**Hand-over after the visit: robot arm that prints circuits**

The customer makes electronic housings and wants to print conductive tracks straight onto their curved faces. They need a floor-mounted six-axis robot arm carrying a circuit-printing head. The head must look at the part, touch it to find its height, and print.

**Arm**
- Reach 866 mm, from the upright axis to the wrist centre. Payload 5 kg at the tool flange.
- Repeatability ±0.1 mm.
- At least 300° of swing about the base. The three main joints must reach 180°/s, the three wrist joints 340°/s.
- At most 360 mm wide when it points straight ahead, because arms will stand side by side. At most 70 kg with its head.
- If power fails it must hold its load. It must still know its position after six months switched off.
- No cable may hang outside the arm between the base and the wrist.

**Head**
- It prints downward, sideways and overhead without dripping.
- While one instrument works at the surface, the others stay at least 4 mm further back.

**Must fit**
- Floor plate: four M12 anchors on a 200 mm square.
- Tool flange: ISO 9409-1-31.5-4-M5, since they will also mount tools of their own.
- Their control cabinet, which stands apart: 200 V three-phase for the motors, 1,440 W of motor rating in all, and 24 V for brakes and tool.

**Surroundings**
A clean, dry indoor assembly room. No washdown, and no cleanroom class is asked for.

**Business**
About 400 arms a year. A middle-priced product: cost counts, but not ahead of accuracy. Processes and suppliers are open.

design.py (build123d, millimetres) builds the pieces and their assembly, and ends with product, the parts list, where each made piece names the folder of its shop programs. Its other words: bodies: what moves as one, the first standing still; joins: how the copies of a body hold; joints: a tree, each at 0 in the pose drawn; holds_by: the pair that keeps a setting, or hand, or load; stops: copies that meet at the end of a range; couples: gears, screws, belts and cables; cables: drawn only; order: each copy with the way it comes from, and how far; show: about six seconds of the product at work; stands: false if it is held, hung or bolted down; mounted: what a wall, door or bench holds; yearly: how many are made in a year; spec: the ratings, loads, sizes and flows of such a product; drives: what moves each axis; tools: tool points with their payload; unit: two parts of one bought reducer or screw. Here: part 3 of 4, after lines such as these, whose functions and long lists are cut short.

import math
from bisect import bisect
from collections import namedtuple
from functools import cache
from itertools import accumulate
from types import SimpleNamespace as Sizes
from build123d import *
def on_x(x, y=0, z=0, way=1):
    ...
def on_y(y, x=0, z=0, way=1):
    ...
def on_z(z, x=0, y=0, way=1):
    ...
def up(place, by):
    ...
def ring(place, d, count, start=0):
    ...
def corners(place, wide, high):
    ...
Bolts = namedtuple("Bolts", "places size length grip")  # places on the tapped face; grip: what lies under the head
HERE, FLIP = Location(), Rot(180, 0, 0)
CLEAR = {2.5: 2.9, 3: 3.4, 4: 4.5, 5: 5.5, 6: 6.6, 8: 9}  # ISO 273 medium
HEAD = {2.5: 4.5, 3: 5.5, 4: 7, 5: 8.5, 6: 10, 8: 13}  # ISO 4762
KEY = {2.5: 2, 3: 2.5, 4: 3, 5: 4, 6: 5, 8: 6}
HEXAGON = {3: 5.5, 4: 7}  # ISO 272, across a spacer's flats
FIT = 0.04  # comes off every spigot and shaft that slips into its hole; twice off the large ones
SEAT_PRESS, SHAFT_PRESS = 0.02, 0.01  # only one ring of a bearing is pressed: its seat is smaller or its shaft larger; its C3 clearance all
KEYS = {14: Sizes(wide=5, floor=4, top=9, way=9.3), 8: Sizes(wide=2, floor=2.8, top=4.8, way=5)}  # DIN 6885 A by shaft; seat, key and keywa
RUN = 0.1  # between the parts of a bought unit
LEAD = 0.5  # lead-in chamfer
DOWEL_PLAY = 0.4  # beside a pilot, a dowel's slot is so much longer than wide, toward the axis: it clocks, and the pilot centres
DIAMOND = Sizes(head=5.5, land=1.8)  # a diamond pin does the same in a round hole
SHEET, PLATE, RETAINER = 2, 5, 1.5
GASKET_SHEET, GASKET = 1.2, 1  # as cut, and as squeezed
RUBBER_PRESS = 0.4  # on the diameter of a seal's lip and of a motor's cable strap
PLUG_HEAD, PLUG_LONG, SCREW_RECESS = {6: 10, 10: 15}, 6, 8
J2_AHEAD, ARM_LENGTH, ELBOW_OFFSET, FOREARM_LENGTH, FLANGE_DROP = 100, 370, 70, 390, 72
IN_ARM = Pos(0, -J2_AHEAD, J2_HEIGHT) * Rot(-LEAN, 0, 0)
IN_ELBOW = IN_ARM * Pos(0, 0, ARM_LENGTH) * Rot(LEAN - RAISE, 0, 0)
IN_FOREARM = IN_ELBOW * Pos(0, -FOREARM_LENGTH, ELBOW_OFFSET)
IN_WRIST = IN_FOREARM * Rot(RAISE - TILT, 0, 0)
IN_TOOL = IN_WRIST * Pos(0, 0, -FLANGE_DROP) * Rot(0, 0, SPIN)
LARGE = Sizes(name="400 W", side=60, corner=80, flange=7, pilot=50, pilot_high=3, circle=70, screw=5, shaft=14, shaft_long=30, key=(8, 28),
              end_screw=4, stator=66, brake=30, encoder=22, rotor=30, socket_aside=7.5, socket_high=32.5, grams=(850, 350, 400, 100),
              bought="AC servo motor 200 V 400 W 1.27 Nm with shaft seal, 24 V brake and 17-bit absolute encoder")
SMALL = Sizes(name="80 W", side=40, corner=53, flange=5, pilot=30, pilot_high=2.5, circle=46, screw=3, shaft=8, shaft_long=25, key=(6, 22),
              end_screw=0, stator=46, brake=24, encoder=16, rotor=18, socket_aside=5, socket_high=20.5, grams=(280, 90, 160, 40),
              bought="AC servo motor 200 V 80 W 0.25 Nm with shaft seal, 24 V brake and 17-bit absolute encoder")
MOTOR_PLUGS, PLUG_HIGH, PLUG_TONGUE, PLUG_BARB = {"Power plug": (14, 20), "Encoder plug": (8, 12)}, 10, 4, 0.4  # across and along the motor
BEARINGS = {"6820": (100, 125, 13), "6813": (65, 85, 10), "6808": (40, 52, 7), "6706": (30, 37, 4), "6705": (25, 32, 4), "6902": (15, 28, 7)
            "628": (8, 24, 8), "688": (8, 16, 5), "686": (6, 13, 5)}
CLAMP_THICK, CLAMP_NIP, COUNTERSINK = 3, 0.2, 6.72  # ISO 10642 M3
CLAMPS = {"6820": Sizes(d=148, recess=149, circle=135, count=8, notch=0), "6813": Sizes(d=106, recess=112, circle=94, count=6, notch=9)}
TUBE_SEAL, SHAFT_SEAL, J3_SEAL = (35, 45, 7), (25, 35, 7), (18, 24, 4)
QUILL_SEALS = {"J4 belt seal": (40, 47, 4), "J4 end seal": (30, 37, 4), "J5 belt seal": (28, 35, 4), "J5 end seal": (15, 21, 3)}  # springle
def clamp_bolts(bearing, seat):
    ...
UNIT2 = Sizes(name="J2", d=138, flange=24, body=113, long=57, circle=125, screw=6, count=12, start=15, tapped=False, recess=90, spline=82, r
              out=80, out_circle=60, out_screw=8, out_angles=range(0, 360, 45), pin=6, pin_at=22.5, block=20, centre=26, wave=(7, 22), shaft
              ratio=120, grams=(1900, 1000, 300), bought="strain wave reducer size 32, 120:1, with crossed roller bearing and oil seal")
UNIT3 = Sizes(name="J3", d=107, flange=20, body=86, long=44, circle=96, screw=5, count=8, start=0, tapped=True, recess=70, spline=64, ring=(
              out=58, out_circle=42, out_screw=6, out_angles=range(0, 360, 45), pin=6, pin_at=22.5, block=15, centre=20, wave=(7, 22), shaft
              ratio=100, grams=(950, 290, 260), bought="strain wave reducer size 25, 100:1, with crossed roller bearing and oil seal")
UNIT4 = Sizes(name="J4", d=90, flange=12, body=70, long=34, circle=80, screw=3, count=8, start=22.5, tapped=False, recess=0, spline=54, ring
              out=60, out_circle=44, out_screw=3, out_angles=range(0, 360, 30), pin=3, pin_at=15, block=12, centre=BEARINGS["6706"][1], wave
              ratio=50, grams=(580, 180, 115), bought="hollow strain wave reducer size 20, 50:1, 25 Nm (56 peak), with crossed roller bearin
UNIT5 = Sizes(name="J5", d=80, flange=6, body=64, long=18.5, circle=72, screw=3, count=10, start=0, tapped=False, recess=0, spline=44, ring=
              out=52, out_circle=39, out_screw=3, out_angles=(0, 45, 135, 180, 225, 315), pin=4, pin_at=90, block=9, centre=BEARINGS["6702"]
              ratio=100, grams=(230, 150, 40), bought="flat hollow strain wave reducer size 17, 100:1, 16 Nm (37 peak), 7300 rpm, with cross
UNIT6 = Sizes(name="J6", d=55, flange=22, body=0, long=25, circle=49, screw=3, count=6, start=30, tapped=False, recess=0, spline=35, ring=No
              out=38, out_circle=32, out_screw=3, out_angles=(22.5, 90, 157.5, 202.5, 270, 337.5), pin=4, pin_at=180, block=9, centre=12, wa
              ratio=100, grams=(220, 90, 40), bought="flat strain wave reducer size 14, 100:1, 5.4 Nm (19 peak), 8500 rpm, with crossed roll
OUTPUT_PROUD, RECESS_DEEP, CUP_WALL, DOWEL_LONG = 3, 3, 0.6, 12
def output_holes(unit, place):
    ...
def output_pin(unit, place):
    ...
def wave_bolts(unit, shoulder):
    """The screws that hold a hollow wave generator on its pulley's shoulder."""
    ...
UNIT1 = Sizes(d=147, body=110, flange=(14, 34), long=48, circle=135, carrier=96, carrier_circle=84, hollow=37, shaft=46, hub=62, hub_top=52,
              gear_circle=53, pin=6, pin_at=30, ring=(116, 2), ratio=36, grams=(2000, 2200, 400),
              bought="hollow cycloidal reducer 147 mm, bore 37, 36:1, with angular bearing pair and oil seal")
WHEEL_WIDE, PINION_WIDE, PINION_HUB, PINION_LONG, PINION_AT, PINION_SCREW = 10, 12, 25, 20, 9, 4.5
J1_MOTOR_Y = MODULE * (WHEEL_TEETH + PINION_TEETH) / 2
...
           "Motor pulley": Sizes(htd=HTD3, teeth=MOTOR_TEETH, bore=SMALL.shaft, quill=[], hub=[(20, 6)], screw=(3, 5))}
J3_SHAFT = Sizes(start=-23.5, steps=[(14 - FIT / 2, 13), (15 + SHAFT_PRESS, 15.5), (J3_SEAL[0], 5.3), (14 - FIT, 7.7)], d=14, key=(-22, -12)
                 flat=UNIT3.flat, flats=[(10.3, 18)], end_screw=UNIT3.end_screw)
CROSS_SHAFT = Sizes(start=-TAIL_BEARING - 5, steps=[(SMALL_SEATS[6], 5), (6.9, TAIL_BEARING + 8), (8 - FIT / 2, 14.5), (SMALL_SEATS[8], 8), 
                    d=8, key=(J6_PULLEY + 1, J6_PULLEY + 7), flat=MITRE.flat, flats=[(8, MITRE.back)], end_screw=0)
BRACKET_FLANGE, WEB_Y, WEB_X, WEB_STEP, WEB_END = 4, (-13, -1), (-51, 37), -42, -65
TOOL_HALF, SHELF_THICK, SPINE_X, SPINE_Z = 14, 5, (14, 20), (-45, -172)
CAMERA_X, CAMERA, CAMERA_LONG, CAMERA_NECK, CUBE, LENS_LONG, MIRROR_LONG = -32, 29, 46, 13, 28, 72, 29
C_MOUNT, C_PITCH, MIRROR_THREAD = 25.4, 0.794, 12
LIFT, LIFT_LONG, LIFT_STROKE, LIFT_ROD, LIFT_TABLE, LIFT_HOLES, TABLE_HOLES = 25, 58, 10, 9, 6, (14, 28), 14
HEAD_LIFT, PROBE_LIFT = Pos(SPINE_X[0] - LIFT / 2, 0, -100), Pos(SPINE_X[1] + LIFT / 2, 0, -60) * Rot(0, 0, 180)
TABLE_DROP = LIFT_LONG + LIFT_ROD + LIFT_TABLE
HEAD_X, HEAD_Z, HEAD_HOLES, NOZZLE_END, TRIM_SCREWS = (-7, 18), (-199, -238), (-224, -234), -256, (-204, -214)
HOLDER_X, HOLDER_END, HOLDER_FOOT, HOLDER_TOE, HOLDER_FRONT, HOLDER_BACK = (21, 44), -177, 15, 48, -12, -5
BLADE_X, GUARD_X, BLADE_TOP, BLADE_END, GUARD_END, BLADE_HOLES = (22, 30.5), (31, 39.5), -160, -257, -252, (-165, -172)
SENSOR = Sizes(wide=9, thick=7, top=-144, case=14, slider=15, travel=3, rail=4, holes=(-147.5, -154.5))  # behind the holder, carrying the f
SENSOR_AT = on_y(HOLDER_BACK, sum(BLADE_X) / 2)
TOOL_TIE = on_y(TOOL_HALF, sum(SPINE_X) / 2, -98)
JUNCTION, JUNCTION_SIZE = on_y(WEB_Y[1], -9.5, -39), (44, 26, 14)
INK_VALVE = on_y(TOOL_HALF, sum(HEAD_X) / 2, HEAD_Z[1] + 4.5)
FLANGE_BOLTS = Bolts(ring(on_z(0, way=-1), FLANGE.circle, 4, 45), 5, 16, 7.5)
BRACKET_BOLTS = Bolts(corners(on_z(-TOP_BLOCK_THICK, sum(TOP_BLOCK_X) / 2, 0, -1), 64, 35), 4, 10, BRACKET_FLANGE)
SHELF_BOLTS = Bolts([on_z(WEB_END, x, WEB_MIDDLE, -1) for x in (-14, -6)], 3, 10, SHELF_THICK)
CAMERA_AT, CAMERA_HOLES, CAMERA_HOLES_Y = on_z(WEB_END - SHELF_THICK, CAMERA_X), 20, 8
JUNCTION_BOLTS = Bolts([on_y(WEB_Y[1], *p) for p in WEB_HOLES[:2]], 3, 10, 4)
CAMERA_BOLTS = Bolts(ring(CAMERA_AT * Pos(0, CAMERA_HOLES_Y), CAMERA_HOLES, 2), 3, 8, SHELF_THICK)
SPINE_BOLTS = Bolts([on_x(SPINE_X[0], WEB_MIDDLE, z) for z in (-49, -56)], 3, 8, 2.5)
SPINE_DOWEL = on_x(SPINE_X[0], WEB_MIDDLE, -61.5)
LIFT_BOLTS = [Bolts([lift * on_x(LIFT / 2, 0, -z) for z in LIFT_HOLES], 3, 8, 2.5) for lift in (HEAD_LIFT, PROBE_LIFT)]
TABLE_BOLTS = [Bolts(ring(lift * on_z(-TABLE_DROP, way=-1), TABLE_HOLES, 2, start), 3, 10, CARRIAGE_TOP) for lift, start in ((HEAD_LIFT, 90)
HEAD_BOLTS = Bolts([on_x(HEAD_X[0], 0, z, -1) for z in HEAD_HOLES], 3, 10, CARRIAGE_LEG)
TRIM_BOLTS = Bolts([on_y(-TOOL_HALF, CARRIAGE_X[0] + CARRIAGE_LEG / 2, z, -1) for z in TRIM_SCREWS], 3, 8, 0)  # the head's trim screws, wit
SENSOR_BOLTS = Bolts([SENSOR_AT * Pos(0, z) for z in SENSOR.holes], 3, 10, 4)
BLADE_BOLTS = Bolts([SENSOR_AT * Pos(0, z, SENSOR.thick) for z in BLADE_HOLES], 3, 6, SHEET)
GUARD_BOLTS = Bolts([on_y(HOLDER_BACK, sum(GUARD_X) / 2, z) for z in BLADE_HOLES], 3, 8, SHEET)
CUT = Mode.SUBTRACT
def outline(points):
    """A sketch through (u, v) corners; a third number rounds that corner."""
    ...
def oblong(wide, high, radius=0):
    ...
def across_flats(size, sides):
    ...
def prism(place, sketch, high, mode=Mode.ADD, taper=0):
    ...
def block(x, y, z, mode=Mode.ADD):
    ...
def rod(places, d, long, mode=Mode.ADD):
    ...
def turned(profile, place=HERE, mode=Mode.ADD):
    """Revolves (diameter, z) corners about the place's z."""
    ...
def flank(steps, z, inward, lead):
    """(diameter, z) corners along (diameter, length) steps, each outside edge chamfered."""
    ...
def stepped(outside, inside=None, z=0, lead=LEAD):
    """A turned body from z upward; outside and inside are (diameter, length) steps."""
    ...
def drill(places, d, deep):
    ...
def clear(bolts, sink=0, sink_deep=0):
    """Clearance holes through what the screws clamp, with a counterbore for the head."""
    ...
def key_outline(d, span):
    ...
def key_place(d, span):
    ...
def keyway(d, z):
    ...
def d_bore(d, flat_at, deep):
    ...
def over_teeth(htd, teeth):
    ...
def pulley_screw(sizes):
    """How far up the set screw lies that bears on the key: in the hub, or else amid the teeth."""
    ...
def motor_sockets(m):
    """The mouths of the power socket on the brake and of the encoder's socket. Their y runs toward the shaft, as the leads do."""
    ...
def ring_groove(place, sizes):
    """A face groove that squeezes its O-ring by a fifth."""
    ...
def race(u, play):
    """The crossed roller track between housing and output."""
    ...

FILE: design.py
def make_unit_housing(u):
    end, step = u.long - OUTPUT_PROUD, u.long - u.block - RUN
    pilot = u.d - FIT * (2 if u.d > 80 else 1)
    outside = [(pilot, 0), (pilot, u.flange)] + [(u.body - FIT, u.flange), (u.body - FIT, end)] * bool(u.body)
    mouth = [(u.recess, 0), (u.recess, RECESS_DEEP), (u.spline + RUN, RECESS_DEEP)] if u.recess else [(u.spline + RUN, 0)]
    with BuildPart() as part:
        turned(mouth + [(u.spline + RUN, step), (u.out + RUN, step), *race(u, RUN), (u.out + RUN, end)] + outside[::-1])
        rod(ring(HERE, u.circle, u.count, u.start), u.screw if u.tapped else CLEAR[u.screw], u.flange, CUT)
        if u.ring:
            ring_groove(FLIP, u.ring)
    return part.part


def make_unit_output(u):
    step, cup = u.long - u.block, u.spline - 2 * CUP_WALL
    with BuildPart() as part:
        turned([(cup, u.wave[0]), (u.spline, u.wave[0]), (u.spline, step), (u.out - FIT / 2, step), *race(u, -FIT / 2), (u.out - FIT / 2, u.long), (u.centre, u.long), (u.centre, step), (cup, step)])
        drill(output_holes(u, on_z(u.long)), u.out_screw, u.block - 1)
        drill([output_pin(u, on_z(u.long))], u.pin, DOWEL_LONG / 2)
    return part.part


def make_wave_generator(u):
    with BuildPart() as part:
        rod(on_z(u.wave[0]), u.spline - 2 * CUP_WALL - RUN, u.wave[1] - u.wave[0])
        if u.hollow:
            rod(HERE, u.hollow + FIT / 2, u.long, CUT)
            clear(wave_bolts(u, on_z(u.wave[0])))
        else:
            floor = u.wave[1] - u.end_screw
            if u.flat:
                d_bore(u.shaft, u.flat, floor)
            else:  # a keyed hub, on which the shaft seal runs
                stepped([(SHAFT_SEAL[0], u.hub + floor)], z=-u.hub)
                drill([on_z(floor)], u.shaft, u.hub + floor)
                keyway(u.shaft, (-u.hub, floor))
            if u.dish:
                rod(HERE, *u.dish, CUT)
            rod(HERE, CLEAR[u.end_screw], u.long, CUT)
    return part.part


def make_j1_case():
    u, (low, high) = UNIT1, UNIT1.flange
    with BuildPart() as part:
        stepped([(u.d - 0.4, high - low), (u.body - FIT / 2, u.long - high)], [(u.carrier + RUN, u.long - low - 8), (u.carrier + 6 + RUN, 8)], low)
        rod(ring(HERE, u.circle, 8, 22.5), CLEAR[6], high, CUT)
        ring_groove(on_z(high), u.ring)
    return part.part


def make_j1_carrier():
    u, low = UNIT1, UNIT1.flange[0]
    with BuildPart() as part:
        stepped([(u.body - FIT / 2, low - RUN), (u.carrier, u.long - low - 8 + 2 * RUN), (u.carrier + 6, 7 - RUN)], [(u.hollow, 10), (u.shaft + 8 + RUN, 8 + 2 * RUN), (u.shaft + RUN, u.long - 19 - 2 * RUN)])
        rod(ring(HERE, u.carrier_circle, 6), 8, 17, CUT)
        rod(up(J1_PIN, -DECK), u.pin, DOWEL_LONG / 2, CUT)
    return part.part


def make_j1_input():
    u = UNIT1
    with BuildPart() as part:
        stepped([(u.shaft + 8, 8), (u.shaft, u.long - 19), (u.hub, u.hub_top - u.long + 1 - RUN), (u.pilot - FIT / 2, 6)], u.hollow, 10 + RUN)
        drill(ring(on_z(u.hub_top), u.gear_circle, 4), 4, 5 - RUN)
    return part.part


# ======== Bought: small parts
def make_mitre_gear(hand):
    """Spiral teeth on a 45 degree cone whose apex is the origin. hand: 1 right, -1 left."""
    m, pitch = MITRE.module, MITRE.module * MITRE.teeth / 2
    cone, slant = pitch * math.sqrt(2), math.sqrt(0.5)
    tooth = [(-1.25 * m, 0.93 * m), (0, 0.73 * m), (m, 0.3 * m)]  # height over the pitch cone, half thickness
    star = []
    for k in range(MITRE.teeth):
        for h, half in [(h, -w) for h, w in tooth] + tooth[::-1]:
            r, a = math.tan(math.pi / 4 + math.atan(h / cone)), 2 * math.pi * k / MITRE.teeth + half / (pitch + h * slant)
            star.append((r, a))
    wind = hand * math.tan(math.radians(MITRE.spiral)) / slant
    level = lambda z: [(z * r * math.cos(b), z * r * math.sin(b)) for r, a in star for b in [a + wind * math.log(z * math.hypot(1, r) / cone)]]
    heel = lambda h, f=1: (2 * f * (pitch + h * slant), f * (pitch - h * slant))
    toe = 1 - MITRE.face / cone
    with BuildPart() as part:
        loft([on_z(k * pitch) * outline(level(k * pitch)) for k in (0.6, 0.66, 0.72, 0.79, 0.87, 0.96, 1.06, 1.17)])
        turned([(0, heel(-1.5, toe)[1]), heel(-1.5, toe), heel(1.2, toe), heel(1.2), heel(-2), (0, heel(-2)[1])], mode=Mode.INTERSECT)
        stepped([(MITRE.hub, MITRE.back - pitch - 2), (10.5, 2)], z=pitch, lead=0.3)
        d_bore(MITRE.bore, MITRE.flat, MITRE.back)
        rod(on_x(0, 0, MITRE.screw_at), MITRE.screw[0], MITRE.hub, CUT)
    return part.part


def make_belt(htd, teeth, centres):  # teeth left off
    """From a pulley at the origin to one at +x."""
    with BuildPart() as part:
        for thick, mode in ((htd.back, Mode.ADD), (0, CUT)):
            a, b = (over_teeth(htd, n) / 2 + thick for n in teeth)
            c = (a - b) / centres
            s = math.sqrt(1 - c * c)
            with BuildSketch():
                with BuildLine():
                    ThreePointArc((a * c, a * s), (-a, 0), (a * c, -a * s))
                    Line((a * c, -a * s), (centres + b * c, -b * s))
                    ThreePointArc((centres + b * c, -b * s), (centres + b, 0), (centres + b * c, b * s))
                    Line((centres + b * c, b * s), (a * c, a * s))
                make_face()
            extrude(amount=htd.wide / 2, both=True, mode=mode)
    return part.part


def make_bearing_ring(name, outer):
    """The balls and seals count with the outer ring, and run in the inner ring's groove."""
    bore_d, outside, wide = BEARINGS[name]
    split = round(bore_d + 0.32 * (outside - bore_d), 1)
    groove, play = round(bore_d + 0.18 * (outside - bore_d), 1), RUN * outer
    track = [(split + play, (wide + play) / 4), (groove + play, (wide - play) / 2), (split + play, (wide + play) / 4)]
    with BuildPart() as part:
        if outer:
            turned(flank([(outside, wide)], 0, 1, 0.3) + flank(track, 0, -1, 0)[::-1])
        else:
            turned(flank(track, 0, 1, 0) + flank([(bore_d, wide)], 0, -1, 0.3)[::-1])
    return part.part


def make_oil_seal(bore_d, outside, wide):
    bore_d, outside = bore_d - RUBBER_PRESS, outside + RUBBER_PRESS / 2
    with BuildPart() as part:
        turned([(outside, 0), (outside, wide), (outside - 3, wide), (outside - 3, 1.5), (bore_d + 4, 1.5), (bore_d + 3, wide - 1), (bore_d, wide - 1), (bore_d, wide - 2.5), (bore_d + 2, 0)])
    return part.part


def make_lip_seal(bore_d, outside, wide):
    """Its back is at z = 0 and its lip toward the grease."""
    lip, rim = bore_d - RUBBER_PRESS, outside + RUBBER_PRESS / 2
    with BuildPart() as part:
        turned([(rim, 0), (rim, wide), (rim - 2, wide), (rim - 2, 1), (lip + 3, 1), (lip + 2, wide - LEAD), (lip, wide - LEAD), (lip, wide - 1.5), (lip + 1.5, 0)])
    return part.part


def make_spacer_ring(bore_d, outside, long):
    with BuildPart() as part:
        stepped([(outside, long)], bore_d + RUN, lead=0.2)
    return part.part


def make_o_ring(bore_d, cord):
    with BuildPart() as part:
        Torus((bore_d + cord) / 2, cord / 2)
    return part.part


def hex_socket(z, across, deep):
    prism(on_z(z - deep), across_flats(across, 6), deep, CUT)


def make_screw(size, long):  # ISO 4762
    with BuildPart() as part:
        head, edge = HEAD[size], size / 10
        turned([(0, -long), (size - 2 * edge, -long), (size, edge - long), (size, 0), (head, 0), (head, size - edge), (head - 2 * edge, size), (0, size)])
        hex_socket(size, KEY[size], 0.55 * size)
    return part.part


def make_countersunk_screw(size, long):  # ISO 10642
    with BuildPart() as part:
        edge = size / 10
        turned([(0, -long), (size - 2 * edge, -long), (size, edge - long), (size, (size - COUNTERSINK) / 2), (COUNTERSINK, 0), (0, 0)])
        hex_socket(0, 2, 1.1)
    return part.part


def make_set_screw(size, long):  # ISO 4026
    with BuildPart() as part:
        stepped([(size, long)], z=-long, lead=0.3)
        hex_socket(0, size / 2, size / 2)
    return part.part


def make_plug(size, head):
    with BuildPart() as part:
        turned([(0, -PLUG_LONG), (size - 1, -PLUG_LONG), (size, LEAD - PLUG_LONG), (size, 0), (head, 0), (head, 3, 1.5), (0, 3)])
        hex_socket(3, 4, 2.5)
    return part.part


def make_dowel(d):  # ISO 2338, m6
    with BuildPart() as part:
        stepped([(d + SHAFT_PRESS, DOWEL_LONG)])
    return part.part


def make_diamond_pin(d):  # shank m6, head f7
    """Its head bears on two lands, and is relieved along x, which points away from the joint's axis."""
    shank = DOWEL_LONG - DIAMOND.head
    with BuildPart() as part:
        stepped([(d + SHAFT_PRESS, shank), (d - FIT / 2, DIAMOND.head)])
        flanks = outline([(DIAMOND.land / 2, d / 2), (d / 2 - DOWEL_PLAY, 0), (DIAMOND.land / 2, -d / 2), (d, -d / 2), (d, d / 2)])
        for angle in (0, 180):
            prism(on_z(shank) * Rot(0, 0, angle), flanks, DIAMOND.head, CUT)
    return part.part


def make_key(d, span):  # DIN 6885 A
    with BuildPart() as part:
        prism(HERE, key_outline(d, span), KEYS[d].top - KEYS[d].floor)
    return part.part


def make_bumper():
    with BuildPart() as part:
        turned([(0, -BUMPER.stud_long), (BUMPER.stud, -BUMPER.stud_long), (BUMPER.stud, 0), (BUMPER.d, 0), (BUMPER.d, BUMPER.high, 2), (0, BUMPER.high)])
    return part.part


def make_eye_bolt():  # DIN 580
    e = EYE_BOLT
    with BuildPart() as part:
        turned([(0, -e.long), (e.size, -e.long), (e.size, 0), (e.collar, 0), (e.collar, 3), (e.collar - 8, 7), (0, 7)])
        with Locations(on_x(0, 0, e.outside / 2 + 1)):
            Torus((e.outside + e.eye) / 4, (e.outside - e.eye) / 4)
    return part.part


def make_tool_socket():
    s = TOOL_SOCKET
    with BuildPart() as part:
        stepped([(s.thread, s.stem + 1), (s.nose, s.collar + s.nose_long - 1)], z=-s.stem, lead=0.3)
        prism(HERE, across_flats(14, 6), s.collar)
    return part.part


def make_tool_plug():
    """An angle plug with its coupling nut; the lead leaves along x."""
    p = TOOL_PLUG
    with BuildPart() as part:
        stepped([(p.d, 4.5), (p.d - 2, p.high - 4.5)], lead=1)
        rod(on_x(0, 0, p.outlet_at), 7.5, p.outlet)
        rod(HERE, TOOL_SOCKET.nose, TOOL_SOCKET.nose_long + LEAD, CUT)
    return part.part


def make_panel_socket(s):
    with BuildPart() as part:
        prism(HERE, oblong(s.flange, s.flange, 4), 3)
        stepped([(s.body, 36)], z=-SOCKET_DEEP)
        drill([on_z(36 - SOCKET_DEEP)], s.body - 4, 14)
        block((-1, 1), (s.body / 2 - 4, s.body / 2 - 1), (3, 34 - SOCKET_DEEP))
        rod(corners(HERE, s.holes, s.holes), CLEAR[3], 3, CUT)
    return part.part

def make_battery():
    with BuildPart() as part:
        prism(on_x(-BATTERY[0] / 2, 0, BATTERY[1] / 2), oblong(BATTERY[1], BATTERY[1], 4), BATTERY[0])
        prism(HERE, oblong(10, BATTERY_HOLES + 8, 3), 3)
        rod(ring(HERE, BATTERY_HOLES, 2, 90), CLEAR[3], 3, CUT)
    return part.part


def make_spacer(long, size=3):
    with BuildPart() as part:
        prism(HERE, across_flats(HEXAGON[size], 6), long)
        rod(on_z(-PANEL_THICK), size, PANEL_THICK)
        drill([on_z(long)], size, 2 * size)
    return part.part


def make_base_tie():
    t = BASE_TIE
    with BuildPart() as part:
        prism(Pos(0, t.aside / 2), oblong(t.eye, t.aside + t.eye, 4), t.wide)
        rod(Pos(0, t.aside), t.bundle + 2 * t.band, t.wide)
        rod(Pos(0, t.aside), t.bundle, t.wide, CUT)
        rod(HERE, CLEAR[TIE_POST.screw], t.wide, CUT)
    return part.part


def make_cable_tie(wide, high, aside, above):
    with BuildPart() as part:
        rod(HERE, 7, TIE_EYE)
        block((0, aside), (-2, 2), (TIE_EYE - 1.2, TIE_EYE))
        block((aside - 3, aside + 3), (-2, 2), (0, above))
        prism(on_y(-2, aside, above), oblong(wide + 2, high + 2, 3), 4)
        prism(on_y(-2, aside, above), oblong(wide, high, 2), 4, CUT)
        rod(HERE, CLEAR[3], TIE_EYE, CUT)
    return part.part


def make_motor_strap(name):
    """Round the motor and over a fan of cables, which lies on +x."""
    half = STRAPS[name][0]
    with BuildLine() as fan:
        CenterArc((0, 0), FAN.radius, -half, 2 * half)
    with BuildLine() as saddle:
        CenterArc((0, 0), FAN.radius - HEAVY_CABLE, -half, 2 * half)
    with BuildPart() as part:
        with BuildSketch():
            add(across_flats(LARGE.side + 2 * FAN.band, 8))
            SlotArc(saddle.edge(), HEAVY_CABLE)
            SlotArc(fan.edge(), HEAVY_CABLE + 2 * FAN.band)
            SlotArc(fan.edge(), HEAVY_CABLE, mode=CUT)
            add(across_flats(LARGE.side - RUBBER_PRESS, 8), mode=CUT)
        extrude(amount=4)
    return part.part


def make_earth_lug():
    with BuildPart() as part:
        rod(HERE, 8, 1)
        block((-2, 2), (-14, 0), (0, 1))
        block((-2, 2), (-14, -7), (0, 4))
        rod(HERE, 4.3, 1, CUT)
    return part.part


# ======== Bought: the tool's instruments
def make_camera():
    with BuildPart() as part:
        prism(on_z(-CAMERA_LONG), oblong(CAMERA, CAMERA, 1.5), CAMERA_LONG)
        prism(on_z(-CAMERA_LONG - CAMERA_NECK), oblong(CUBE, CUBE, 4), CAMERA_NECK)
        drill([on_z(-CAMERA_LONG - CAMERA_NECK, way=-1)], C_MOUNT, 5)
        drill(ring(Pos(0, CAMERA_HOLES_Y), CAMERA_HOLES, 2), 3, 5)
        for x, z, d in ((-5, -9, 3), (3, -21, 6), (-1, -33, 6)):
            turned([(0, 0), (d, 0), (d, 1.2, 0.8), (0, 1.2)], on_y(-CAMERA / 2, x, z, -1))
    return part.part


def make_light_cube():
    with BuildPart() as part:
        prism(on_z(-CUBE), oblong(CUBE, CUBE, 1), CUBE)
        rod(HERE, C_MOUNT, 4)
        drill([on_z(-CUBE, way=-1)], C_MOUNT, 5)
        drill(corners(on_y(-CUBE / 2, 0, -17, -1), 18, 12), 3, 1)
    return part.part


def make_lens():
    with BuildPart() as part:
        turned([(0, 4), (C_MOUNT, 4), (C_MOUNT, 0), (27, 0), (27, -5), (28, -5), (28, -17), (26, -18), (20, -31), (18, -62), (19, -62), (19, -LENS_LONG),
                (MIRROR_THREAD, -LENS_LONG), (MIRROR_THREAD, 5 - LENS_LONG), (0, 5 - LENS_LONG)])
    return part.part


def make_mirror_tip():
    with BuildPart() as part:
        stepped([(16, MIRROR_LONG + 2), (MIRROR_THREAD, 4)], z=-MIRROR_LONG - 2)
        drill([on_z(-MIRROR_LONG - 2, way=-1)], 12, 16)
        rod(Pos(0, 0, 3.5 - MIRROR_LONG) * Rot(0, 210, 0), 30, 12, CUT)
    return part.part


def make_lift_case():
    with BuildPart() as part:
        prism(on_z(4 - LIFT_LONG), oblong(LIFT, LIFT, 3), LIFT_LONG - 4)
        prism(on_z(-LIFT_LONG), oblong(LIFT, LIFT + 2, 1), 4)
        stepped([(3, 4), (8, 5)])
        block((-6, 6), (-LIFT / 2 - 1.5, LIFT / 2 + 1.5), (-8, -5))
        drill([on_z(-30)], 11 + RUN, 4 + LIFT_STROKE)
        prism(on_z(-LIFT_LONG), oblong(7 + RUN, 7 + RUN), 20, CUT)
        drill([on_x(LIFT / 2, 0, -z) for z in LIFT_HOLES], 3, 6.2)
    return part.part


def make_lift_table():
    with BuildPart() as part:
        rod(on_z(-34), 11, 4)
        prism(on_z(-TABLE_DROP), oblong(7, 7), TABLE_DROP - 32)
        prism(on_z(-TABLE_DROP), oblong(LIFT - 4, LIFT - 4, 2), LIFT_TABLE + LIFT_ROD - 2)
        rod(ring(on_z(-TABLE_DROP), TABLE_HOLES, 4), 3, 5, CUT)
    return part.part


def make_print_head():
    left, right = HEAD_X
    with BuildPart() as part:
        block(HEAD_X, (-TOOL_HALF, TOOL_HALF), HEAD_Z)
        block((left + 1, right - 2), (-9, 9), (HEAD_Z[1], NOZZLE_END))
        prism(on_z(NOZZLE_END, sum(HEAD_X) / 2), oblong(right - left, 24, 1), 13)
        rod([on_z(NOZZLE_END, x, -8, -1) for x in (left + 3, right - 3)], 4, 3)
        turned([(0, 0), (7, 0), (7, 4), (4, 5), (4, 8), (0, 8)], on_z(HEAD_Z[0], 1, -8))
        drill(HEAD_BOLTS.places, 3, 5)
        drill([INK_VALVE], 6, PLUG_LONG + 1)
    return part.part


def sensor_rail(play, z, long, mode):
    half = SENSOR.rail / 2 + play
    prism(on_y(z), outline([(1 - half, 0), (half - 1, 0), (half, 2 + play), (-half, 2 + play)]), long, mode)


def make_touch_sensor():
    s, across = SENSOR, (-SENSOR.wide / 2, SENSOR.wide / 2)
    end = s.top - s.case - s.travel - s.slider
    with BuildPart() as part:
        block(across, (s.top - s.case, s.top), (0, s.thick - LEAD))
        sensor_rail(0, end, s.travel + s.slider, Mode.ADD)
        block(across, (end - 1, end), (0, s.thick / 2))
        clear(SENSOR_BOLTS._replace(places=[Pos(0, z) for z in s.holes]), 6, s.thick)
    return part.part


def make_touch_slider():
    s = SENSOR
    end = s.top - s.case - s.travel - s.slider
    with BuildPart() as part:
        block((-s.wide / 2, s.wide / 2), (end, end + s.slider), (LEAD, s.thick))
        sensor_rail(RUN / 2, end, s.slider, CUT)
        drill([Pos(0, z, s.thick) for z in BLADE_HOLES], 3, 4.5)
    return part.part


def make_ink_valve():
    with BuildPart() as part:
        stepped([(6, PLUG_LONG), (11, 5), (8, 3), (12, 14)], z=-PLUG_LONG)
    return part.part


def make_junction_box():
    with BuildPart() as part:
        prism(HERE, oblong(*JUNCTION_SIZE[:2], 3), JUNCTION_SIZE[2])
        clear(JUNCTION_BOLTS._replace(places=[JUNCTION.inverse() * p for p in JUNCTION_BOLTS.places]), 6.5, JUNCTION_SIZE[2])
    return part.part


# ======== Where each copy sits, and the order of assembly
LINKS = {"base": HERE, "shoulder": HERE, "arm": IN_ARM, "elbow": IN_ELBOW, "forearm": IN_FOREARM, "wrist": IN_WRIST, "tool": IN_TOOL}
CARRIER = {"J1 input": "shoulder", "J1 rotor": "shoulder", "J2 rotor": "arm", "J3 input": "arm", "J3 rotor": "arm", "J4 input": "elbow", "J4 rotor": "elbow",
           "J5 input": "forearm", "J5 rotor": "forearm", "J6 input": "wrist", "J6 cross shaft": "wrist", "J6 rotor": "forearm", "head": "tool", "probe": "tool", "finger": "tool"}
FRAMES = LINKS | {body: LINKS[link] for body, link in CARRIER.items()}
PLACES, BODIES, JOINS, WHEELS = {}, {body: [] for body in FRAMES}, [], {}

UNIT1_AT, UNIT2_AT, UNIT3_AT = on_z(DECK), on_x(J2_INPUT), on_x(-CHEEK_IN, 0, ARM_LENGTH)
UNIT4_AT, UNIT5_AT, UNIT6_AT = on_y(-J4_INPUT, 0, ELBOW_OFFSET, -1), on_x(-J5_INPUT), on_z(-J6_INPUT, way=-1)
CROSS_AT, J6_SHAFT_AT = on_x(0, way=-1) * Rot(0, 0, 180), FLIP * Rot(0, 0, 180 / MITRE.teeth)
J4_HOUSING_AT, J5_HOUSING_AT = on_y(-J4_INPUT, 0, ELBOW_OFFSET), on_x(-J5_INPUT - RETAINER, way=-1)
WRIST_TIE_AT = on_x(WRIST_RIGHT + WRIST_CAP) * WRIST_TIE
J2_LINER_AT = on_j2(-JOURNAL_FACE - JOURNAL2.thick, -1) * Rot(0, 0, JOURNAL2.start)
TOOL_SOCKET_AT = SOCKET_PLATE * Pos(*TOOL_SOCKET.at, GASKET + SOCKET_PLATE_THICK)
PANEL_IN, PANEL_OUT = up(PANEL, GASKET), up(PANEL, GASKET + PANEL_THICK)
BASE_POST = PANEL_IN * Pos(*TIE_POST.at) * Rot(0, 180, 0)
BASE_TIE_AT = up(BASE_POST, TIE_POST.long)


def point(body, place):
    return [round(v, 4) for v in (FRAMES[body] * place).position]


def axis(body, place, way=1):
    return [round(way * v, 7) for v in (FRAMES[body] * place).z_axis.direction]


def copy(piece, body, place):
    PLACES.setdefault(piece, []).append(FRAMES[body] * place)
    BODIES[body].append(last(piece))
    return last(piece)


def last(piece):
    return f"{piece}-{len(PLACES[piece])}"


def move(names, body, place, way=1, travel=60):
    return {"put": names, "from": axis(body, place, way), "travel": travel}


def put(piece, body, place, way=1, travel=60, press=None):
    """One copy, which comes along its own z, from the side that way names."""
    name = copy(piece, body, place)
    if press:
        JOINS.append([name, press, "press"])
    return move([name], body, place, way, travel)


def group(name, steps, body, place, way=1, travel=150):
    return [{"group": name, "steps": [{"put": steps[0]["put"]}, *steps[1:]]}, move(["@" + name], body, place, way, travel)]


def screws(body, bolts, travel=60, kind="Screw"):
    names = [copy(f"{kind} M{bolts.size}x{bolts.length}", body, up(p, bolts.grip)) for p in bolts.places]
    return move(names, body, bolts.places[0], 1, travel)


def set_screw(body, place, z, tip, size, long, travel=30):
    return put(f"Set screw M{size}x{long}", body, place * on_x(tip + long, 0, z), 1, travel)


def key(body, place, d, span):
    return put(f"Key {KEYS[d].wide}x{span[1] - span[0]:g}", body, place * key_place(d, span), 1, 8)


def dowel(d, body, place, into, way=1):
    return put(f"Dowel {d}x{DOWEL_LONG}", body, up(place, -DOWEL_LONG / 2), way, 45, into)


def bearing(name, housing, shaft_body, pressed_to, place, way=1, travel=60):
    """One ring is pressed to the copy named; the other slips into place. The place is in the housing's frame."""
    outer = copy(f"Bearing {name} outer", housing, place)
    inner = copy(f"Bearing {name} inner", shaft_body, FRAMES[shaft_body].inverse() * FRAMES[housing] * place)
    JOINS.append([outer if name in CLAMPS else inner, pressed_to, "press"])
    return move([outer, inner], housing, place, way, travel)


def motor(m, rotor, place, travel=60):
    body = CARRIER[rotor]
    names = [copy(f"{part} {m.name}", rotor if part == "Rotor" else body, place) for part in ("Stator", "Rotor", "Brake", "Encoder")]
    return move(names, body, place, -1, travel)


def plugs(m, number, body, place):
    steps = [put(plug, body, place * mouth, 1, 45) for plug, mouth in motor_sockets(m).items()]
    JOINS.extend([last(plug), f"{part} {m.name}-{number}", "snap"] for plug, part in zip(MOTOR_PLUGS, ("Brake", "Encoder")))
    return steps


def unit(u, fixed, place, output, out_place, driver, in_place, way, travel=80):
    names = [copy(f"{u.name} circular spline", fixed, place), copy(f"{u.name} flexspline", output, out_place), copy(f"{u.name} wave generator", driver, in_place)]
    return move(names, fixed, place, way, travel)


def hollow_unit(u, fixed, place, output, out_place, journal_long, inner_bearing):
    """The wave generator and the far bearing go on the pulley's quill, the gear with its dowel pressed in slides over both, and a seal closes its output."""
    driver, seal = f"{u.name} input", f"{u.name} end seal"
    back = u.wave[0] + journal_long - LEAD
    seat = back - QUILL_SEALS[seal][2] - LEAD - BEARINGS[inner_bearing][2]
    return [put(f"{u.name} wave generator", driver, place), screws(driver, wave_bolts(u, up(place, u.wave[0]))),
            bearing(inner_bearing, output, driver, f"{u.name} pulley-1", up(out_place, seat)),
            *group(f"{u.name} gear", [
                {"put": [copy(f"{u.name} circular spline", fixed, place), copy(f"{u.name} flexspline", output, out_place)]},
                dowel(u.pin, output, output_pin(u, up(out_place, u.long)), f"{u.name} flexspline-1"),
            ], fixed, place, 1, 60),
            put(seal, output, up(out_place, back) * FLIP, -1, press=f"{u.name} flexspline-1")]


def clamp_ring(piece, name, body, seat):
    return [put(piece, body, up(seat.place, CLAMP_NIP)), screws(body, clamp_bolts(name, seat), kind="Countersunk screw")]


def quill(u, place, journal_long):
    WHEELS[f"{u.name} input"] = f"{u.name} pulley-1"
    return put(f"{u.name} pulley", f"{u.name} input", up(place, u.wave[0] + journal_long) * FLIP)


def o_ring(sizes, body, face):
    return put("O-ring %gx%g" % sizes, body, up(face, -0.3 * sizes[1]))


def gasket(piece, body, face):
    return put(piece, body, up(face, (GASKET - GASKET_SHEET) / 2))


def tie(piece, body, place, long=8):
    return [put(piece, body, place), screws(body, Bolts([place], 3, long, TIE_EYE), 110)]


def strap(number, body, place):
    name = copy(piece := f"J{number} strap", body, place * STRAPS[piece][1])
    JOINS.append([name, f"Stator {LARGE.name}-{number}", "clamp"])
    return {"put": [name], "in_place": "tied"}


def lining(piece, body, place, sizes, screw):
    return [put(piece, body, place), screws(body, Bolts(ring(place, sizes.circle, 2, sizes.jack), screw, screw + 1, LINER))]


def snap(piece, body, place, way, into):
    step = put(piece, body, place, way, 20)
    JOINS.append([last(piece), into, "snap"])
    return step


def end_screw(u, body, place, travel):
    return screws(body, Bolts([up(place, u.wave[1] - u.end_screw)], u.end_screw, 4 * u.end_screw - 4, u.end_screw), travel)


def wheel(piece, body, place, way):
    sizes = PULLEYS[piece]
    steps = [put(piece, body, place, way), set_screw(body, place, pulley_screw(sizes), KEYS[sizes.bore].top, *sizes.screw)]
    WHEELS[body] = last(piece)
    return steps


def belt_drive(joint, m, piece, place, belt_z, toward, bolts, rim=1, plugged=()):
    """A motor on its slotted plate with pulley and belt. belt_z: the belt's middle, from the motor's face; rim: the side of the pulley's rim."""
    rotor = f"{joint} rotor"
    body, plate = CARRIER[rotor], "J3 motor plate" if m is LARGE else "Wrist motor plate"
    htd = PULLEYS[piece].htd
    seat = up(place, belt_z + rim * (htd.wide / 2 + LEAD + htd.rim)) * (FLIP if rim > 0 else HERE)
    steps = [motor(m, rotor, place), key(rotor, place, m.shaft, m.key), *plugged, put(plate, body, place),
             screws(body, Bolts(ring(place * FLIP, m.circle, 4, 45), m.screw, m.flange + PLATE, m.flange), 130), *wheel(piece, rotor, seat, -rim)]
    return [*group(f"{joint} drive", steps, body, place, 1, 170), {"put": [copy(f"{joint} belt", body, up(place, belt_z) * Rot(0, 0, toward))], "in_place": "wound"}, screws(body, bolts)]


# Screws and set screws go in with thread locker; covers and flanges without a gasket or O-ring close on liquid sealant. Neither is drawn
# Reducers and gears are packed with grease as they go in. J1 is flushed from one plug to the other, with a nipple screwed in for the job.
# J4 and J5 are never flushed: a syringe lays 3 and 1 cm3 on the wave generator's bearing through one port, while the other is open and lets out air only.
# J2, J3 and the mitre gears are topped up by a thin nozzle through their one plug hole, which vents them meanwhile. All strain wave units are repacked at overhaul.
# The harness is drawn in link by link as the arm grows, with its plugs on and its longest branch first; it has no steps of its own
# The five wrist and tool leads go from the forearm back through J4. Unplugged and untied under the elbow cap, they free the J4 belt, the forearm and the J4 unit.
# The J1 to J4 motors are plugged before they go in, the J5 and J6 motors afterwards through the forearm's lid.
ORDER = [
    # J1
    {"put": [copy("Base", "base", HERE)]},
    put("J1 guard tube", "base", on_z(DECK - TUBE1.thick)),
    *group("turret", [
        put("Shoulder", "shoulder", HERE),
        put("Tube seal", "shoulder", up(SEAL_SEAT.place, -TUBE_SEAL[2]), press="Shoulder-1"),
        *group("J1 unit", [
            {"put": [copy("J1 case", "shoulder", UNIT1_AT), copy("J1 carrier", "base", UNIT1_AT), copy("J1 input", "J1 input", UNIT1_AT)]},
            o_ring(UNIT1.ring, "shoulder", on_z(CASE_FACE)),
            dowel(UNIT1.pin, "base", J1_PIN, "J1 carrier-1", -1),
            put("J1 wheel", "J1 input", up(UNIT1_AT, UNIT1.hub_top)),
            screws("J1 input", Bolts(ring(up(UNIT1_AT, UNIT1.hub_top), UNIT1.gear_circle, 4), 4, 14, WHEEL_WIDE)),
        ], "shoulder", HERE, -1, 80),
        screws("shoulder", CASE_BOLTS),
        *group("J1 stop", [put("Stop pin", "shoulder", STOP_FACE, press="Shoulder-1"), put("Stop sleeve", "shoulder", STOP_FACE, -1)], "shoulder", STOP_FACE, 1, 60),
        *(put("Grease plug M6", "shoulder", place, 1, 110) for place in J1_PORTS),
    ], "shoulder", HERE),
    screws("base", CARRIER_BOLTS),
    put("Earth lug", "base", BASE_EARTH, 1, 110),
    screws("base", Bolts([BASE_EARTH], 4, 6, 1), 110),
    *group("J1 drive", [
        motor(LARGE, "J1 rotor", J1_MOTOR),
        key("J1 rotor", J1_MOTOR, LARGE.shaft, LARGE.key),
        *plugs(LARGE, 1, "shoulder", J1_MOTOR),
        put("J1 pinion", "J1 rotor", up(J1_MOTOR, PINION_AT)),
        set_screw("J1 rotor", J1_MOTOR, PINION_AT + PINION_SCREW, KEYS[LARGE.shaft].top, 4, 6),
    ], "shoulder", HERE),
    screws("shoulder", J1_MOTOR_BOLTS, 140),
    strap(1, "shoulder", J1_MOTOR),
    # J2
    *group("lower arm", [
        put("Lower arm", "arm", HERE),
        bearing("6820", "arm", "shoulder", "Lower arm-1", on_x(CLAMP_THICK - ARM_HALF), -1),
        *clamp_ring("J2 clamp ring", "6820", "arm", BEARING2_SEAT),
        *group("J2 unit", [
            unit(UNIT2, "arm", UNIT2_AT, "shoulder", on_j2(J2_INPUT), "J2 rotor", up(J2_MOTOR, ADAPTER_THICK), 1),
            o_ring(UNIT2.ring, "arm", UNIT2_AT * FLIP),
            put("J2 motor flange", "arm", on_x(J2_FACE), -1),
            put("Shaft seal", "arm", on_x(J2_FACE + LARGE.pilot_high + LEAD), -1, press="J2 motor flange-1"),
        ], "arm", UNIT2_AT),
        screws("arm", UNIT2_BOLTS, 100),
    ], "arm", HERE, 1, 220),
    put("J2 journal", "shoulder", on_j2(-JOURNAL_FACE, -1) * Rot(0, 0, JOURNAL2.start)),
    screws("shoulder", JOURNAL2_BOLTS),
    *group("J2 drive", [
        motor(LARGE, "J2 rotor", J2_MOTOR),
        key("J2 rotor", J2_MOTOR, LARGE.shaft, LARGE.key),
        *plugs(LARGE, 2, "arm", J2_MOTOR),
    ], "arm", J2_MOTOR, -1, 200),
    screws("arm", Bolts(ring(J2_MOTOR * FLIP, LARGE.circle, 4, 45), 5, 16, LARGE.flange), 170),
    end_screw(UNIT2, "J2 rotor", UNIT2_AT, 100),
    *group("J2 hub", [
        put("J2 hub", "shoulder", on_j2(J2_OUTPUT)),
        put("Diamond pin", "shoulder", up(output_pin(UNIT2, on_j2(J2_OUTPUT)), DOWEL_LONG - DIAMOND.head) * FLIP, 1, 45, "J2 hub-1"),
    ], "shoulder", on_j2(J2_OUTPUT), 1, 60),
    screws("shoulder", HUB_BOLTS),
    screws("shoulder", OUTPUT2_BOLTS),
    put("Grease plug M10", "shoulder", on_j2(J2_OUTPUT + HUB.web)),
    *lining("J2 liner", "shoulder", J2_LINER_AT, JOURNAL2, JOURNAL2_BOLTS.size),
    strap(2, "arm", J2_MOTOR),
    *tie("Shoulder tie", "shoulder", up(J2_LINER_AT, LINER) * JOURNAL_TIE),
    # J3
    {"group": "elbow", "steps": [
        {"put": [copy("Elbow", "elbow", HERE)]},
        *group("J3 unit", [unit(UNIT3, "arm", UNIT3_AT, "elbow", on_x(-CHEEK_IN), "J3 input", UNIT3_AT, -1), dowel(UNIT3.pin, "elbow", J3_PIN, "J3 flexspline-1")], "arm", UNIT3_AT, -1, 80),
        screws("elbow", OUTPUT3_BOLTS, 100),
        put("Elbow post", "elbow", ELBOW_POST, 1, 80),
        *tie("Elbow tie", "elbow", up(ELBOW_POST, ELBOW_POST_LONG)),
        bearing("6813", "elbow", "arm", "Elbow-1", on_x(DRUM_HALF - CLAMP_THICK, way=-1), -1),
        *clamp_ring("J3 clamp ring", "6813", "elbow", BEARING3_SEAT),
        o_ring(UNIT3.ring, "arm", UNIT3_AT * FLIP),
    ]},
    {"put": ["@elbow"], "path": [[FORK_SHIFT, 0, 0], axis("arm", HERE, 220)]},
    *group("J3 input", [
        put("J3 input shaft", "J3 input", UNIT3_AT),
        *(bearing("6902", "arm", "J3 input", "J3 input shaft-1", up(UNIT3_AT, J3_COLLAR - k * BEARINGS["6902"][2]), -1) for k in (1, 2)),
        put("J3 input housing", "arm", on_x(-LOBE_FLOOR, 0, ARM_LENGTH)),
        put("J3 seal", "arm", up(UNIT3_AT, J3_COLLAR + LEAD), press="J3 input housing-1"),
        put("J3 retainer", "arm", on_x(-LOBE_FLOOR - INPUT_HOUSING_THICK, 0, ARM_LENGTH, -1)),
        put("J3 spacer", "J3 input", up(UNIT3_AT, CHEEK_IN - J3_PULLEY), -1),
        key("J3 input", UNIT3_AT, J3_SHAFT.d, J3_SHAFT.key),
        *wheel("J3 pulley", "J3 input", up(UNIT3_AT, CHEEK_IN - J3_PULLEY) * FLIP, 1),
    ], "arm", UNIT3_AT, -1, 80),
    screws("arm", UNIT3_BOLTS),
    end_screw(UNIT3, "J3 input", UNIT3_AT, 150),
    put("Grease plug M10", "elbow", WEB_PORT, 1, 120),
    put("J3 journal", "arm", on_x(LOBE_FLOOR, 0, ARM_LENGTH)),
    screws("arm", JOURNAL3_BOLTS),
    *lining("J3 liner", "arm", on_x(LOBE_FLOOR + JOURNAL3.thick, 0, ARM_LENGTH), JOURNAL3, JOURNAL3_BOLTS.size),
    *tie("Arm tie", "arm", ARM_TIE),
    *belt_drive("J3", LARGE, "J3 pulley", J3_MOTOR, J3_PULLEY + HTD5.rim + HTD5.face / 2 - J3_LEDGE, -90, J3_PLATE_BOLTS, plugged=plugs(LARGE, 3, "arm", J3_MOTOR)),
    # J4
    *group("J4 unit", [
        quill(UNIT4, UNIT4_AT, J4_JOURNAL),
        bearing("6808", "elbow", "J4 input", "J4 pulley-1", up(UNIT4_AT, -J4_HOUSING.long), 1, 80),
        put("J4 input housing", "elbow", J4_HOUSING_AT, -1, 80),
        put("J4 belt seal", "elbow", up(UNIT4_AT, -J4_HOUSING.room[1] - QUILL_SEALS["J4 belt seal"][2]), press="J4 input housing-1"),
        put("J4 retainer", "elbow", up(J4_HOUSING_AT, J4_HOUSING.long)),
        screws("elbow", J4_RETAINER_BOLTS._replace(places=[J4_HOUSING_AT * p for p in J4_RETAINER_BOLTS.places])),
        *hollow_unit(UNIT4, "elbow", UNIT4_AT, "forearm", on_y(FOREARM_LENGTH - J4_INPUT, way=-1), J4_JOURNAL, "6706"),
    ], "elbow", UNIT4_AT),
    screws("elbow", UNIT4_BOLTS),
    *belt_drive("J4", SMALL, "Wrist pulley", J4_MOTOR, J4_PULLEY - HTD3.rim - HTD3.face / 2 - CHIN_FACE, 180, J4_PLATE_BOLTS, -1, plugs(SMALL, 1, "elbow", J4_MOTOR)),
    put("J4 guard tube", "forearm", on_y(NECK - 2 - TUBE4.thick), -1, 120),
    move([copy("Forearm", "forearm", HERE)], "forearm", on_y(0), -1),
    screws("forearm", OUTPUT4_BOLTS, 200),
    gasket("Socket gasket", "forearm", SOCKET_PLATE),
    *group("socket plate", [
        put("Socket plate", "forearm", up(SOCKET_PLATE, GASKET)),
        put("Tool socket", "forearm", TOOL_SOCKET_AT),
        *tie("Forearm tie", "forearm", FOREARM_TIE, 6),
    ], "forearm", SOCKET_PLATE),
    screws("forearm", SOCKET_PLATE_BOLTS),

    *group("harness bracket", [
        put("Harness bracket", "elbow", BRACKET_AT),
        *(snap(f"{kind} socket", "elbow", BRACKET_AT * up(place, SOCKET_MOUTH), -1, "Harness bracket-1") for kind, place in WRIST_LEADS),
        *tie("Tail tie", "elbow", BRACKET_AT * TAIL_TIE, 6),
    ], "elbow", BRACKET_AT),
    screws("elbow", HARNESS_BOLTS),
    *(snap(f"{kind} plug", "elbow", BRACKET_AT * up(place, SOCKET_MOUTH), 1, f"{kind} socket-{number}") for number, (kind, place) in zip((1, 2, 1, 2, 3), WRIST_LEADS)),
    # J5 and J6
    *group("J5 unit", [
        quill(UNIT5, UNIT5_AT, J5_JOURNAL),
        *group("J5 input", [
            put("J5 input housing", "forearm", J5_HOUSING_AT),
            put("J5 belt seal", "forearm", on_x(LEAD - J5_PULLEY), -1, press="J5 input housing-1"),
            bearing("6705", "forearm", "J5 input", "J5 pulley-1", J5_HOUSING_AT, -1),
        ], "forearm", UNIT5_AT, 1, 40),
        put("J5 retainer", "forearm", up(UNIT5_AT, -RETAINER)),
        *hollow_unit(UNIT5, "forearm", UNIT5_AT, "wrist", UNIT5_AT, J5_JOURNAL, "6702"),
    ], "forearm", UNIT5_AT, -1),
    screws("forearm", UNIT5_BOLTS),
    *group("wrist", [
        put("Wrist", "wrist", HERE),
        *group("cross shaft", [
            put("Cross shaft", "J6 cross shaft", CROSS_AT),
            bearing("628", "wrist", "J6 cross shaft", "Cross shaft-1", up(CROSS_AT, MITRE.back), -1),
        ], "wrist", CROSS_AT, 1, 70),
        put("Mitre gear LH", "J6 cross shaft", CROSS_AT, -1, 80),
        set_screw("J6 cross shaft", CROSS_AT, MITRE.screw_at, MITRE.flat, *MITRE.screw, 40),
        put("Grease plug M6", "wrist", WRIST_PORT),
        {"put": [copy("Mitre gear RH", "J6 input", J6_SHAFT_AT)], "path": [axis("wrist", Rot(0, 0, -25) * on_x(0), 3), axis("wrist", on_x(0), 70)]},  # it meshes along the spiral
        *group("J6 input", [
            put("J6 input shaft", "J6 input", J6_SHAFT_AT),
            *(bearing("688", "wrist", "J6 input", "J6 input shaft-1", up(J6_SHAFT_SEAT.place, -k * BEARINGS["688"][2]), -1) for k in (1, 2)),
            put("J6 spacer", "J6 input", up(J6_SHAFT_AT, MITRE.back), -1),
        ], "wrist", J6_SHAFT_AT, 1, 60),
        set_screw("J6 input", J6_SHAFT_AT, MITRE.screw_at, MITRE.flat, *MITRE.screw, 50),
        bearing("686", "wrist", "J6 cross shaft", "Cross shaft-1", on_x(TAIL_BEARING)),
        put("J6 retainer", "wrist", J6_SHAFT_SEAT.place),
        *group("J6 unit", [
            unit(UNIT6, "wrist", UNIT6_AT, "tool", on_z(FLANGE_DROP - J6_INPUT, way=-1), "J6 input", up(J6_SHAFT_AT, J6_INPUT), 1),
            dowel(UNIT6.pin, "tool", J6_PIN, "J6 flexspline-1"),
        ], "wrist", UNIT6_AT, 1, 80),
        end_screw(UNIT6, "J6 input", UNIT6_AT, 40),
        put("End ring", "wrist", on_z(-END_RING_DROP), -1),
        screws("wrist", UNIT6_BOLTS),
        *group("flange", [
            put("Tool flange", "tool", HERE),
            put("Flange dowel", "tool", Pos(FLANGE.circle / 2, 0, -DOWEL_LONG / 2), -1, press="Tool flange-1"),
        ], "tool", HERE, -1, 60),
        screws("tool", OUTPUT6_BOLTS),
    ], "wrist", on_x(0)),
    screws("wrist", OUTPUT5_BOLTS, 90),
    put("Wrist cap", "wrist", on_x(WRIST_RIGHT)),
    screws("wrist", WRIST_CAP_BOLTS),
    *belt_drive("J5", SMALL, "Motor pulley", J5_MOTOR, J5_PULLEY + HTD3.rim + HTD3.face / 2 - WRIST_LEDGE, 0, WRIST_PLATE_BOLTS[0]),
    key("J6 cross shaft", CROSS_AT, CROSS_SHAFT.d, CROSS_SHAFT.key),
    *wheel("Wrist pulley", "J6 cross shaft", up(CROSS_AT, J6_PULLEY), 1),
    *belt_drive("J6", SMALL, "Motor pulley", J6_MOTOR, J6_PULLEY + HTD3.rim + HTD3.face / 2 - WRIST_LEDGE, 0, WRIST_PLATE_BOLTS[1]),
    *plugs(SMALL, 2, "forearm", J5_MOTOR),
    *plugs(SMALL, 3, "forearm", J6_MOTOR),
    # The connector panel. The harness is tied to it outside the base; its loop is laid through the hatch, which closes after it.
    gasket("Panel gasket", "base", PANEL),
    *group("panel", [
        put("Panel", "base", PANEL_IN),
        put("Power socket", "base", PANEL_OUT * Pos(*POWER_SOCKET.at)),
        put("Panel socket", "base", PANEL_OUT * Pos(*SIGNAL_SOCKET.at)),
        screws("base", Bolts([PANEL_OUT * p for p in SOCKET_SCREWS], 3, 6, 3)),
        move([copy("Spacer", "base", PANEL_IN * p * FLIP) for p in BOARD_SCREWS], "base", PANEL, -1),
        put("Battery board", "base", PANEL_IN * Pos(*BOARD_AT, -SPACER) * FLIP),
        screws("base", Bolts([up(PANEL_IN, -SPACER) * p * FLIP for p in BOARD_SCREWS], 3, 6, BOARD_THICK)),
        put("Battery", "base", PANEL_IN * Pos(*BATTERY_AT) * FLIP),
        screws("base", Bolts([PANEL_IN * p * FLIP for p in BATTERY_SCREWS], 3, 6, 3)),
        put("Earth lug", "base", PANEL_IN * Pos(*EARTH_AT) * Rot(0, 180, 0)),
        screws("base", Bolts([PANEL_IN * Pos(*EARTH_AT) * FLIP], 4, 5, 1)),
        put("Tie post", "base", BASE_POST),
        put("Base tie", "base", BASE_TIE_AT),
        screws("base", Bolts([BASE_TIE_AT], TIE_POST.screw, 10, BASE_TIE.wide)),
    ], "base", PANEL),
    screws("base", PANEL_BOLTS),
    put("Hatch", "base", on_z(HATCH_SEAT.steps[0][1], way=-1)),
    screws("base", HATCH_BOLTS),
    # Covers and fittings
    put("Motor hood", "shoulder", on_z(HOOD_FACE, 0, J1_MOTOR_Y)),
    screws("shoulder", HOOD_BOLTS),
    put("Front lid", "shoulder", FRONT_LID),
    put("Side lid", "shoulder", SIDE_LID),
    *(screws("shoulder", bolts) for bolts in LID_BOLTS),
    put("Shoulder dome", "shoulder", on_j2(-DOME_SEAM, -1)),
    screws("shoulder", DOME_BOLTS),
    put("Shoulder cap", "shoulder", on_j2(CAP_SEAM)),
    screws("shoulder", CAP_BOLTS),
    *(put("Eye bolt", "shoulder", place * Rot(0, 0, 35)) for place in EYES),
    *(put("Blanking plug", "shoulder", place, 1, 20) for place in SPARE_THREADS),
    *(put(piece, "arm", on_x(s * ARM_HALF, way=s), 1, 20) for piece in ("Upper arm cover", "Lower arm cover") for s in (-1, 1)),
    *(screws("arm", bolts) for bolts in ARM_COVER_BOLTS),
    *(put("Bumper", "arm", place) for place in ARM_BUMPERS),
    move([copy("Chin cover", "elbow", HERE)], "elbow", on_y(0), -1),
    screws("elbow", CHIN_BOLTS),
    gasket("Elbow gasket", "elbow", TAIL_FACE),
    put("Elbow cap", "elbow", up(TAIL_FACE, GASKET)),
    screws("elbow", TAIL_BOLTS),
    put("Port cap", "elbow", NOSE_PORT),
    put("Grease plug M6", "elbow", ELBOW_PORT),
    gasket("Side gasket", "forearm", on_x(-CHEEK_OUT, way=-1)),
    put("Side cover", "forearm", on_x(-CHEEK_OUT - GASKET, way=-1)),
    screws("forearm", SIDE_COVER_BOLTS),
    screws("forearm", NOSE_BOLT),
    put("Forearm lid", "forearm", FOREARM_LID),
    screws("forearm", FOREARM_LID_BOLTS),
    *tie("Lead tie", "wrist", WRIST_TIE_AT),
    *(put("Grease plug M6", "forearm", place) for place in CHEEK_PORTS),
    # The tool
    put("Top block", "tool", HERE, -1),
    screws("tool", FLANGE_BOLTS),
    *group("bracket", [
        put("Tool bracket", "tool", HERE),
        put("Spine dowel", "tool", up(SPINE_DOWEL, -DOWEL_LONG / 2 - LEAD), press="Tool bracket-1"),
    ], "tool", HERE, -1, 60),
    screws("tool", BRACKET_BOLTS),
    put("Junction box", "tool", JUNCTION, 1, 30),
    screws("tool", JUNCTION_BOLTS, 30),
    *group("camera", [
        put("Tool shelf", "tool", on_z(WEB_END - SHELF_THICK)),
        put("Camera", "tool", CAMERA_AT, -1),
        screws("tool", CAMERA_BOLTS),
    ], "tool", HERE, -1),
    screws("tool", SHELF_BOLTS),
    *group("lifts", [
        put("Tool spine", "tool", HERE),
        *(step for body, lift, bolts in zip(("head", "probe"), (HEAD_LIFT, PROBE_LIFT), LIFT_BOLTS)
          for step in (move([copy("Lift case", "tool", lift), copy("Lift table", body, lift)], "tool", lift * on_x(0), -1), screws("tool", bolts))),
        put("Head carriage", "head", HERE, -1),
        screws("head", TABLE_BOLTS[0]),
        screws("head", TRIM_BOLTS),
        move([copy("Print head", "head", HERE)], "tool", on_x(0)),
        screws("head", HEAD_BOLTS),
        put("Ink valve", "head", INK_VALVE),
        put("Probe holder", "probe", HERE, -1, 30),
        screws("probe", TABLE_BOLTS[1]),
        move([copy("Touch sensor", "probe", SENSOR_AT), copy("Touch slider", "finger", SENSOR_AT)], "probe", SENSOR_AT),
        screws("probe", SENSOR_BOLTS),
        put("Probe finger", "finger", up(SENSOR_AT, SENSOR.thick)),
        screws("finger", BLADE_BOLTS),
        put("Probe guard", "probe", on_y(HOLDER_BACK, sum(GUARD_X) / 2)),
        screws("probe", GUARD_BOLTS),
    ], "tool", on_x(0)),
    screws("tool", SPINE_BOLTS),
    *tie("Lead tie", "tool", TOOL_TIE),
    {"put": [copy("Tool plug", "forearm", up(TOOL_SOCKET_AT, TOOL_SOCKET.collar))], "path": [axis("forearm", SOCKET_PLATE, 6), axis("forearm", on_x(0), 70)]},
    put("Light cube", "tool", up(CAMERA_AT, -CAMERA_LONG - CAMERA_NECK), -1),
    put("Lens", "tool", up(CAMERA_AT, -CAMERA_LONG - CAMERA_NECK - CUBE), -1),
    put("Mirror tip", "tool", up(CAMERA_AT, -CAMERA_LONG - CAMERA_NECK - CUBE - LENS_LONG), -1),
]


# ======== The harness
# It is tied on both sides of J1 to J4 with each joint at mid-travel, and twists freely between the ties.
# At J1 nothing holds it between the panel and the J2 journal: a loose loop in the base shares the twist with the run up the axis.
# Between the ties it is greased, and except in the J4 guard tube it runs in a loose braided sleeve, which is not drawn
def way(body, *points):
    return [(body, Vector(point(body, p if isinstance(p, Location) else Pos(*p)))) for p in points]


def eye(piece, place, *along):
    """Places on the line through a tie's loop."""
    return [place * Pos(TIES[piece][2], v, TIES[piece][3]) for v in along]


def strand(route, row, column):
    """A route's corners for the cable at this place in the bundle."""
    runs = [(b[1] - a[1]).normalized() for a, b in zip(route.points, route.points[1:])]
    off, out = Vector(route.across).cross(runs[0]) * row * ROW_PITCH + Vector(route.across) * column * CABLE_PITCH, []
    for (body, p), before, after in zip(route.points[1:], runs, runs[1:]):
        mitre = (before + after).normalized()
        out.append((body, p + off - before * (off.dot(mitre) / before.dot(mitre))))
        off -= mitre * 2 * off.dot(mitre)
    return out


def cable(d, points, finish="black rubber", loose=()):
    """A cable through corners, each rounded to three and a half diameters, the loose ones to six."""
    runs = [b[1] - a[1] for a, b in zip(points, points[1:])]
    want = [0, *((6 if p in loose else 3.5) * d * math.tan(math.radians(a.get_angle(b)) / 2) for p, a, b in zip(points[1:], runs, runs[1:])), 0]
    room = [min(1, (run.length - 0.5) / max(a + b, 0.1)) for run, a, b in zip(runs, want, want[1:])]
    through = [(*points[0], runs[0])]
    for k, (body, p) in enumerate(points[1:-1]):
        back = want[k + 1] * min(room[k], room[k + 1])
        through += [(body, p - runs[k].normalized() * back, runs[k]), (body, p + runs[k + 1].normalized() * back, runs[k + 1])][:1 + (back > 0.3)]
    through.append((*points[-1], runs[-1]))
    return {"d": d, "finish": finish, "through": [[body, [round(v, 2) for v in p], [round(v, 4) for v in run.normalized()]] for body, p, run in through]}


TOWER_MIDDLE, DOME_MIDDLE, RISER, CHEEK_MIDDLE = -111, -148, -24, 76.5
CHEEK_WAY = ARM_TIE.position.X + TIES["Arm tie"][3]
ELBOW_WAY_HIGH = ELBOW_POST_LONG + TIES["Elbow tie"][3]
Route = namedtuple("Route", "across points")  # across: the way that the columns count at the start. The first and last points only give a direction.
# The loop sinks from the base tie to the floor, goes three quarters round J1 and rises on its axis.
LOOP_START, LOOP_HIGH, J1_ARCH = (BASE_TIE_AT * Pos(0, BASE_TIE.aside)).position.Z, BASE_FLOOR + 14, 250
J1_ROUTE = Route((-1, 0, 0), way("base", *((0, y, LOOP_START) for y in (BOX_BACK, 106, 66)),
                                 *((x, y, LOOP_HIGH) for x, y in ((-35, 10), (-35, -70), (65, -70), (65, 0), (0, 0))), (0, 0, DECK)))
TOWER_ROUTE = Route((0, 1, 0), way("shoulder", (0, 0, DECK), (0, 0, J1_ARCH), (TOWER_MIDDLE, 0, J1_ARCH), (TOWER_MIDDLE, 0, 300), (TOWER_MIDDLE, -76, 310),
                                   *eye("Shoulder tie", up(J2_LINER_AT, LINER) * JOURNAL_TIE, -12, 12)) + way("arm", (DOME_MIDDLE, 0, -11), (DOME_MIDDLE, 0, FAN.radius)))
ARM_ROUTE = Route(axis("arm", on_y(0)), way("arm", (RISER, 0, 0), (RISER, 0, 78), (RISER, 0, 105), (CHEEK_WAY, 0, 105), (CHEEK_WAY, 0, ARM_LENGTH), (0, 0, ARM_LENGTH)))
ELBOW_ROUTE = Route(axis("elbow", ELBOW_RUN * on_x(0)), way("elbow", (CHEEK_WAY, 0, 0), *(ELBOW_RUN * Pos(0, v, ELBOW_WAY_HIGH) for v in (0, 40, 50))))
TAIL_ROUTE = Route(axis("elbow", BRACKET_AT * on_x(0, way=-1)), way("elbow", *eye("Tail tie", BRACKET_AT * TAIL_TIE, 30, 25, -12, -20)))
J4_ROUTE = Route((1, 0, 0), way("forearm", (0, 400, 2), (0, 360, 2), (0, 224, 2), (0, 200, -29), (-14, 125, -29), *eye("Forearm tie", FOREARM_TIE, -29, 2, 10)))
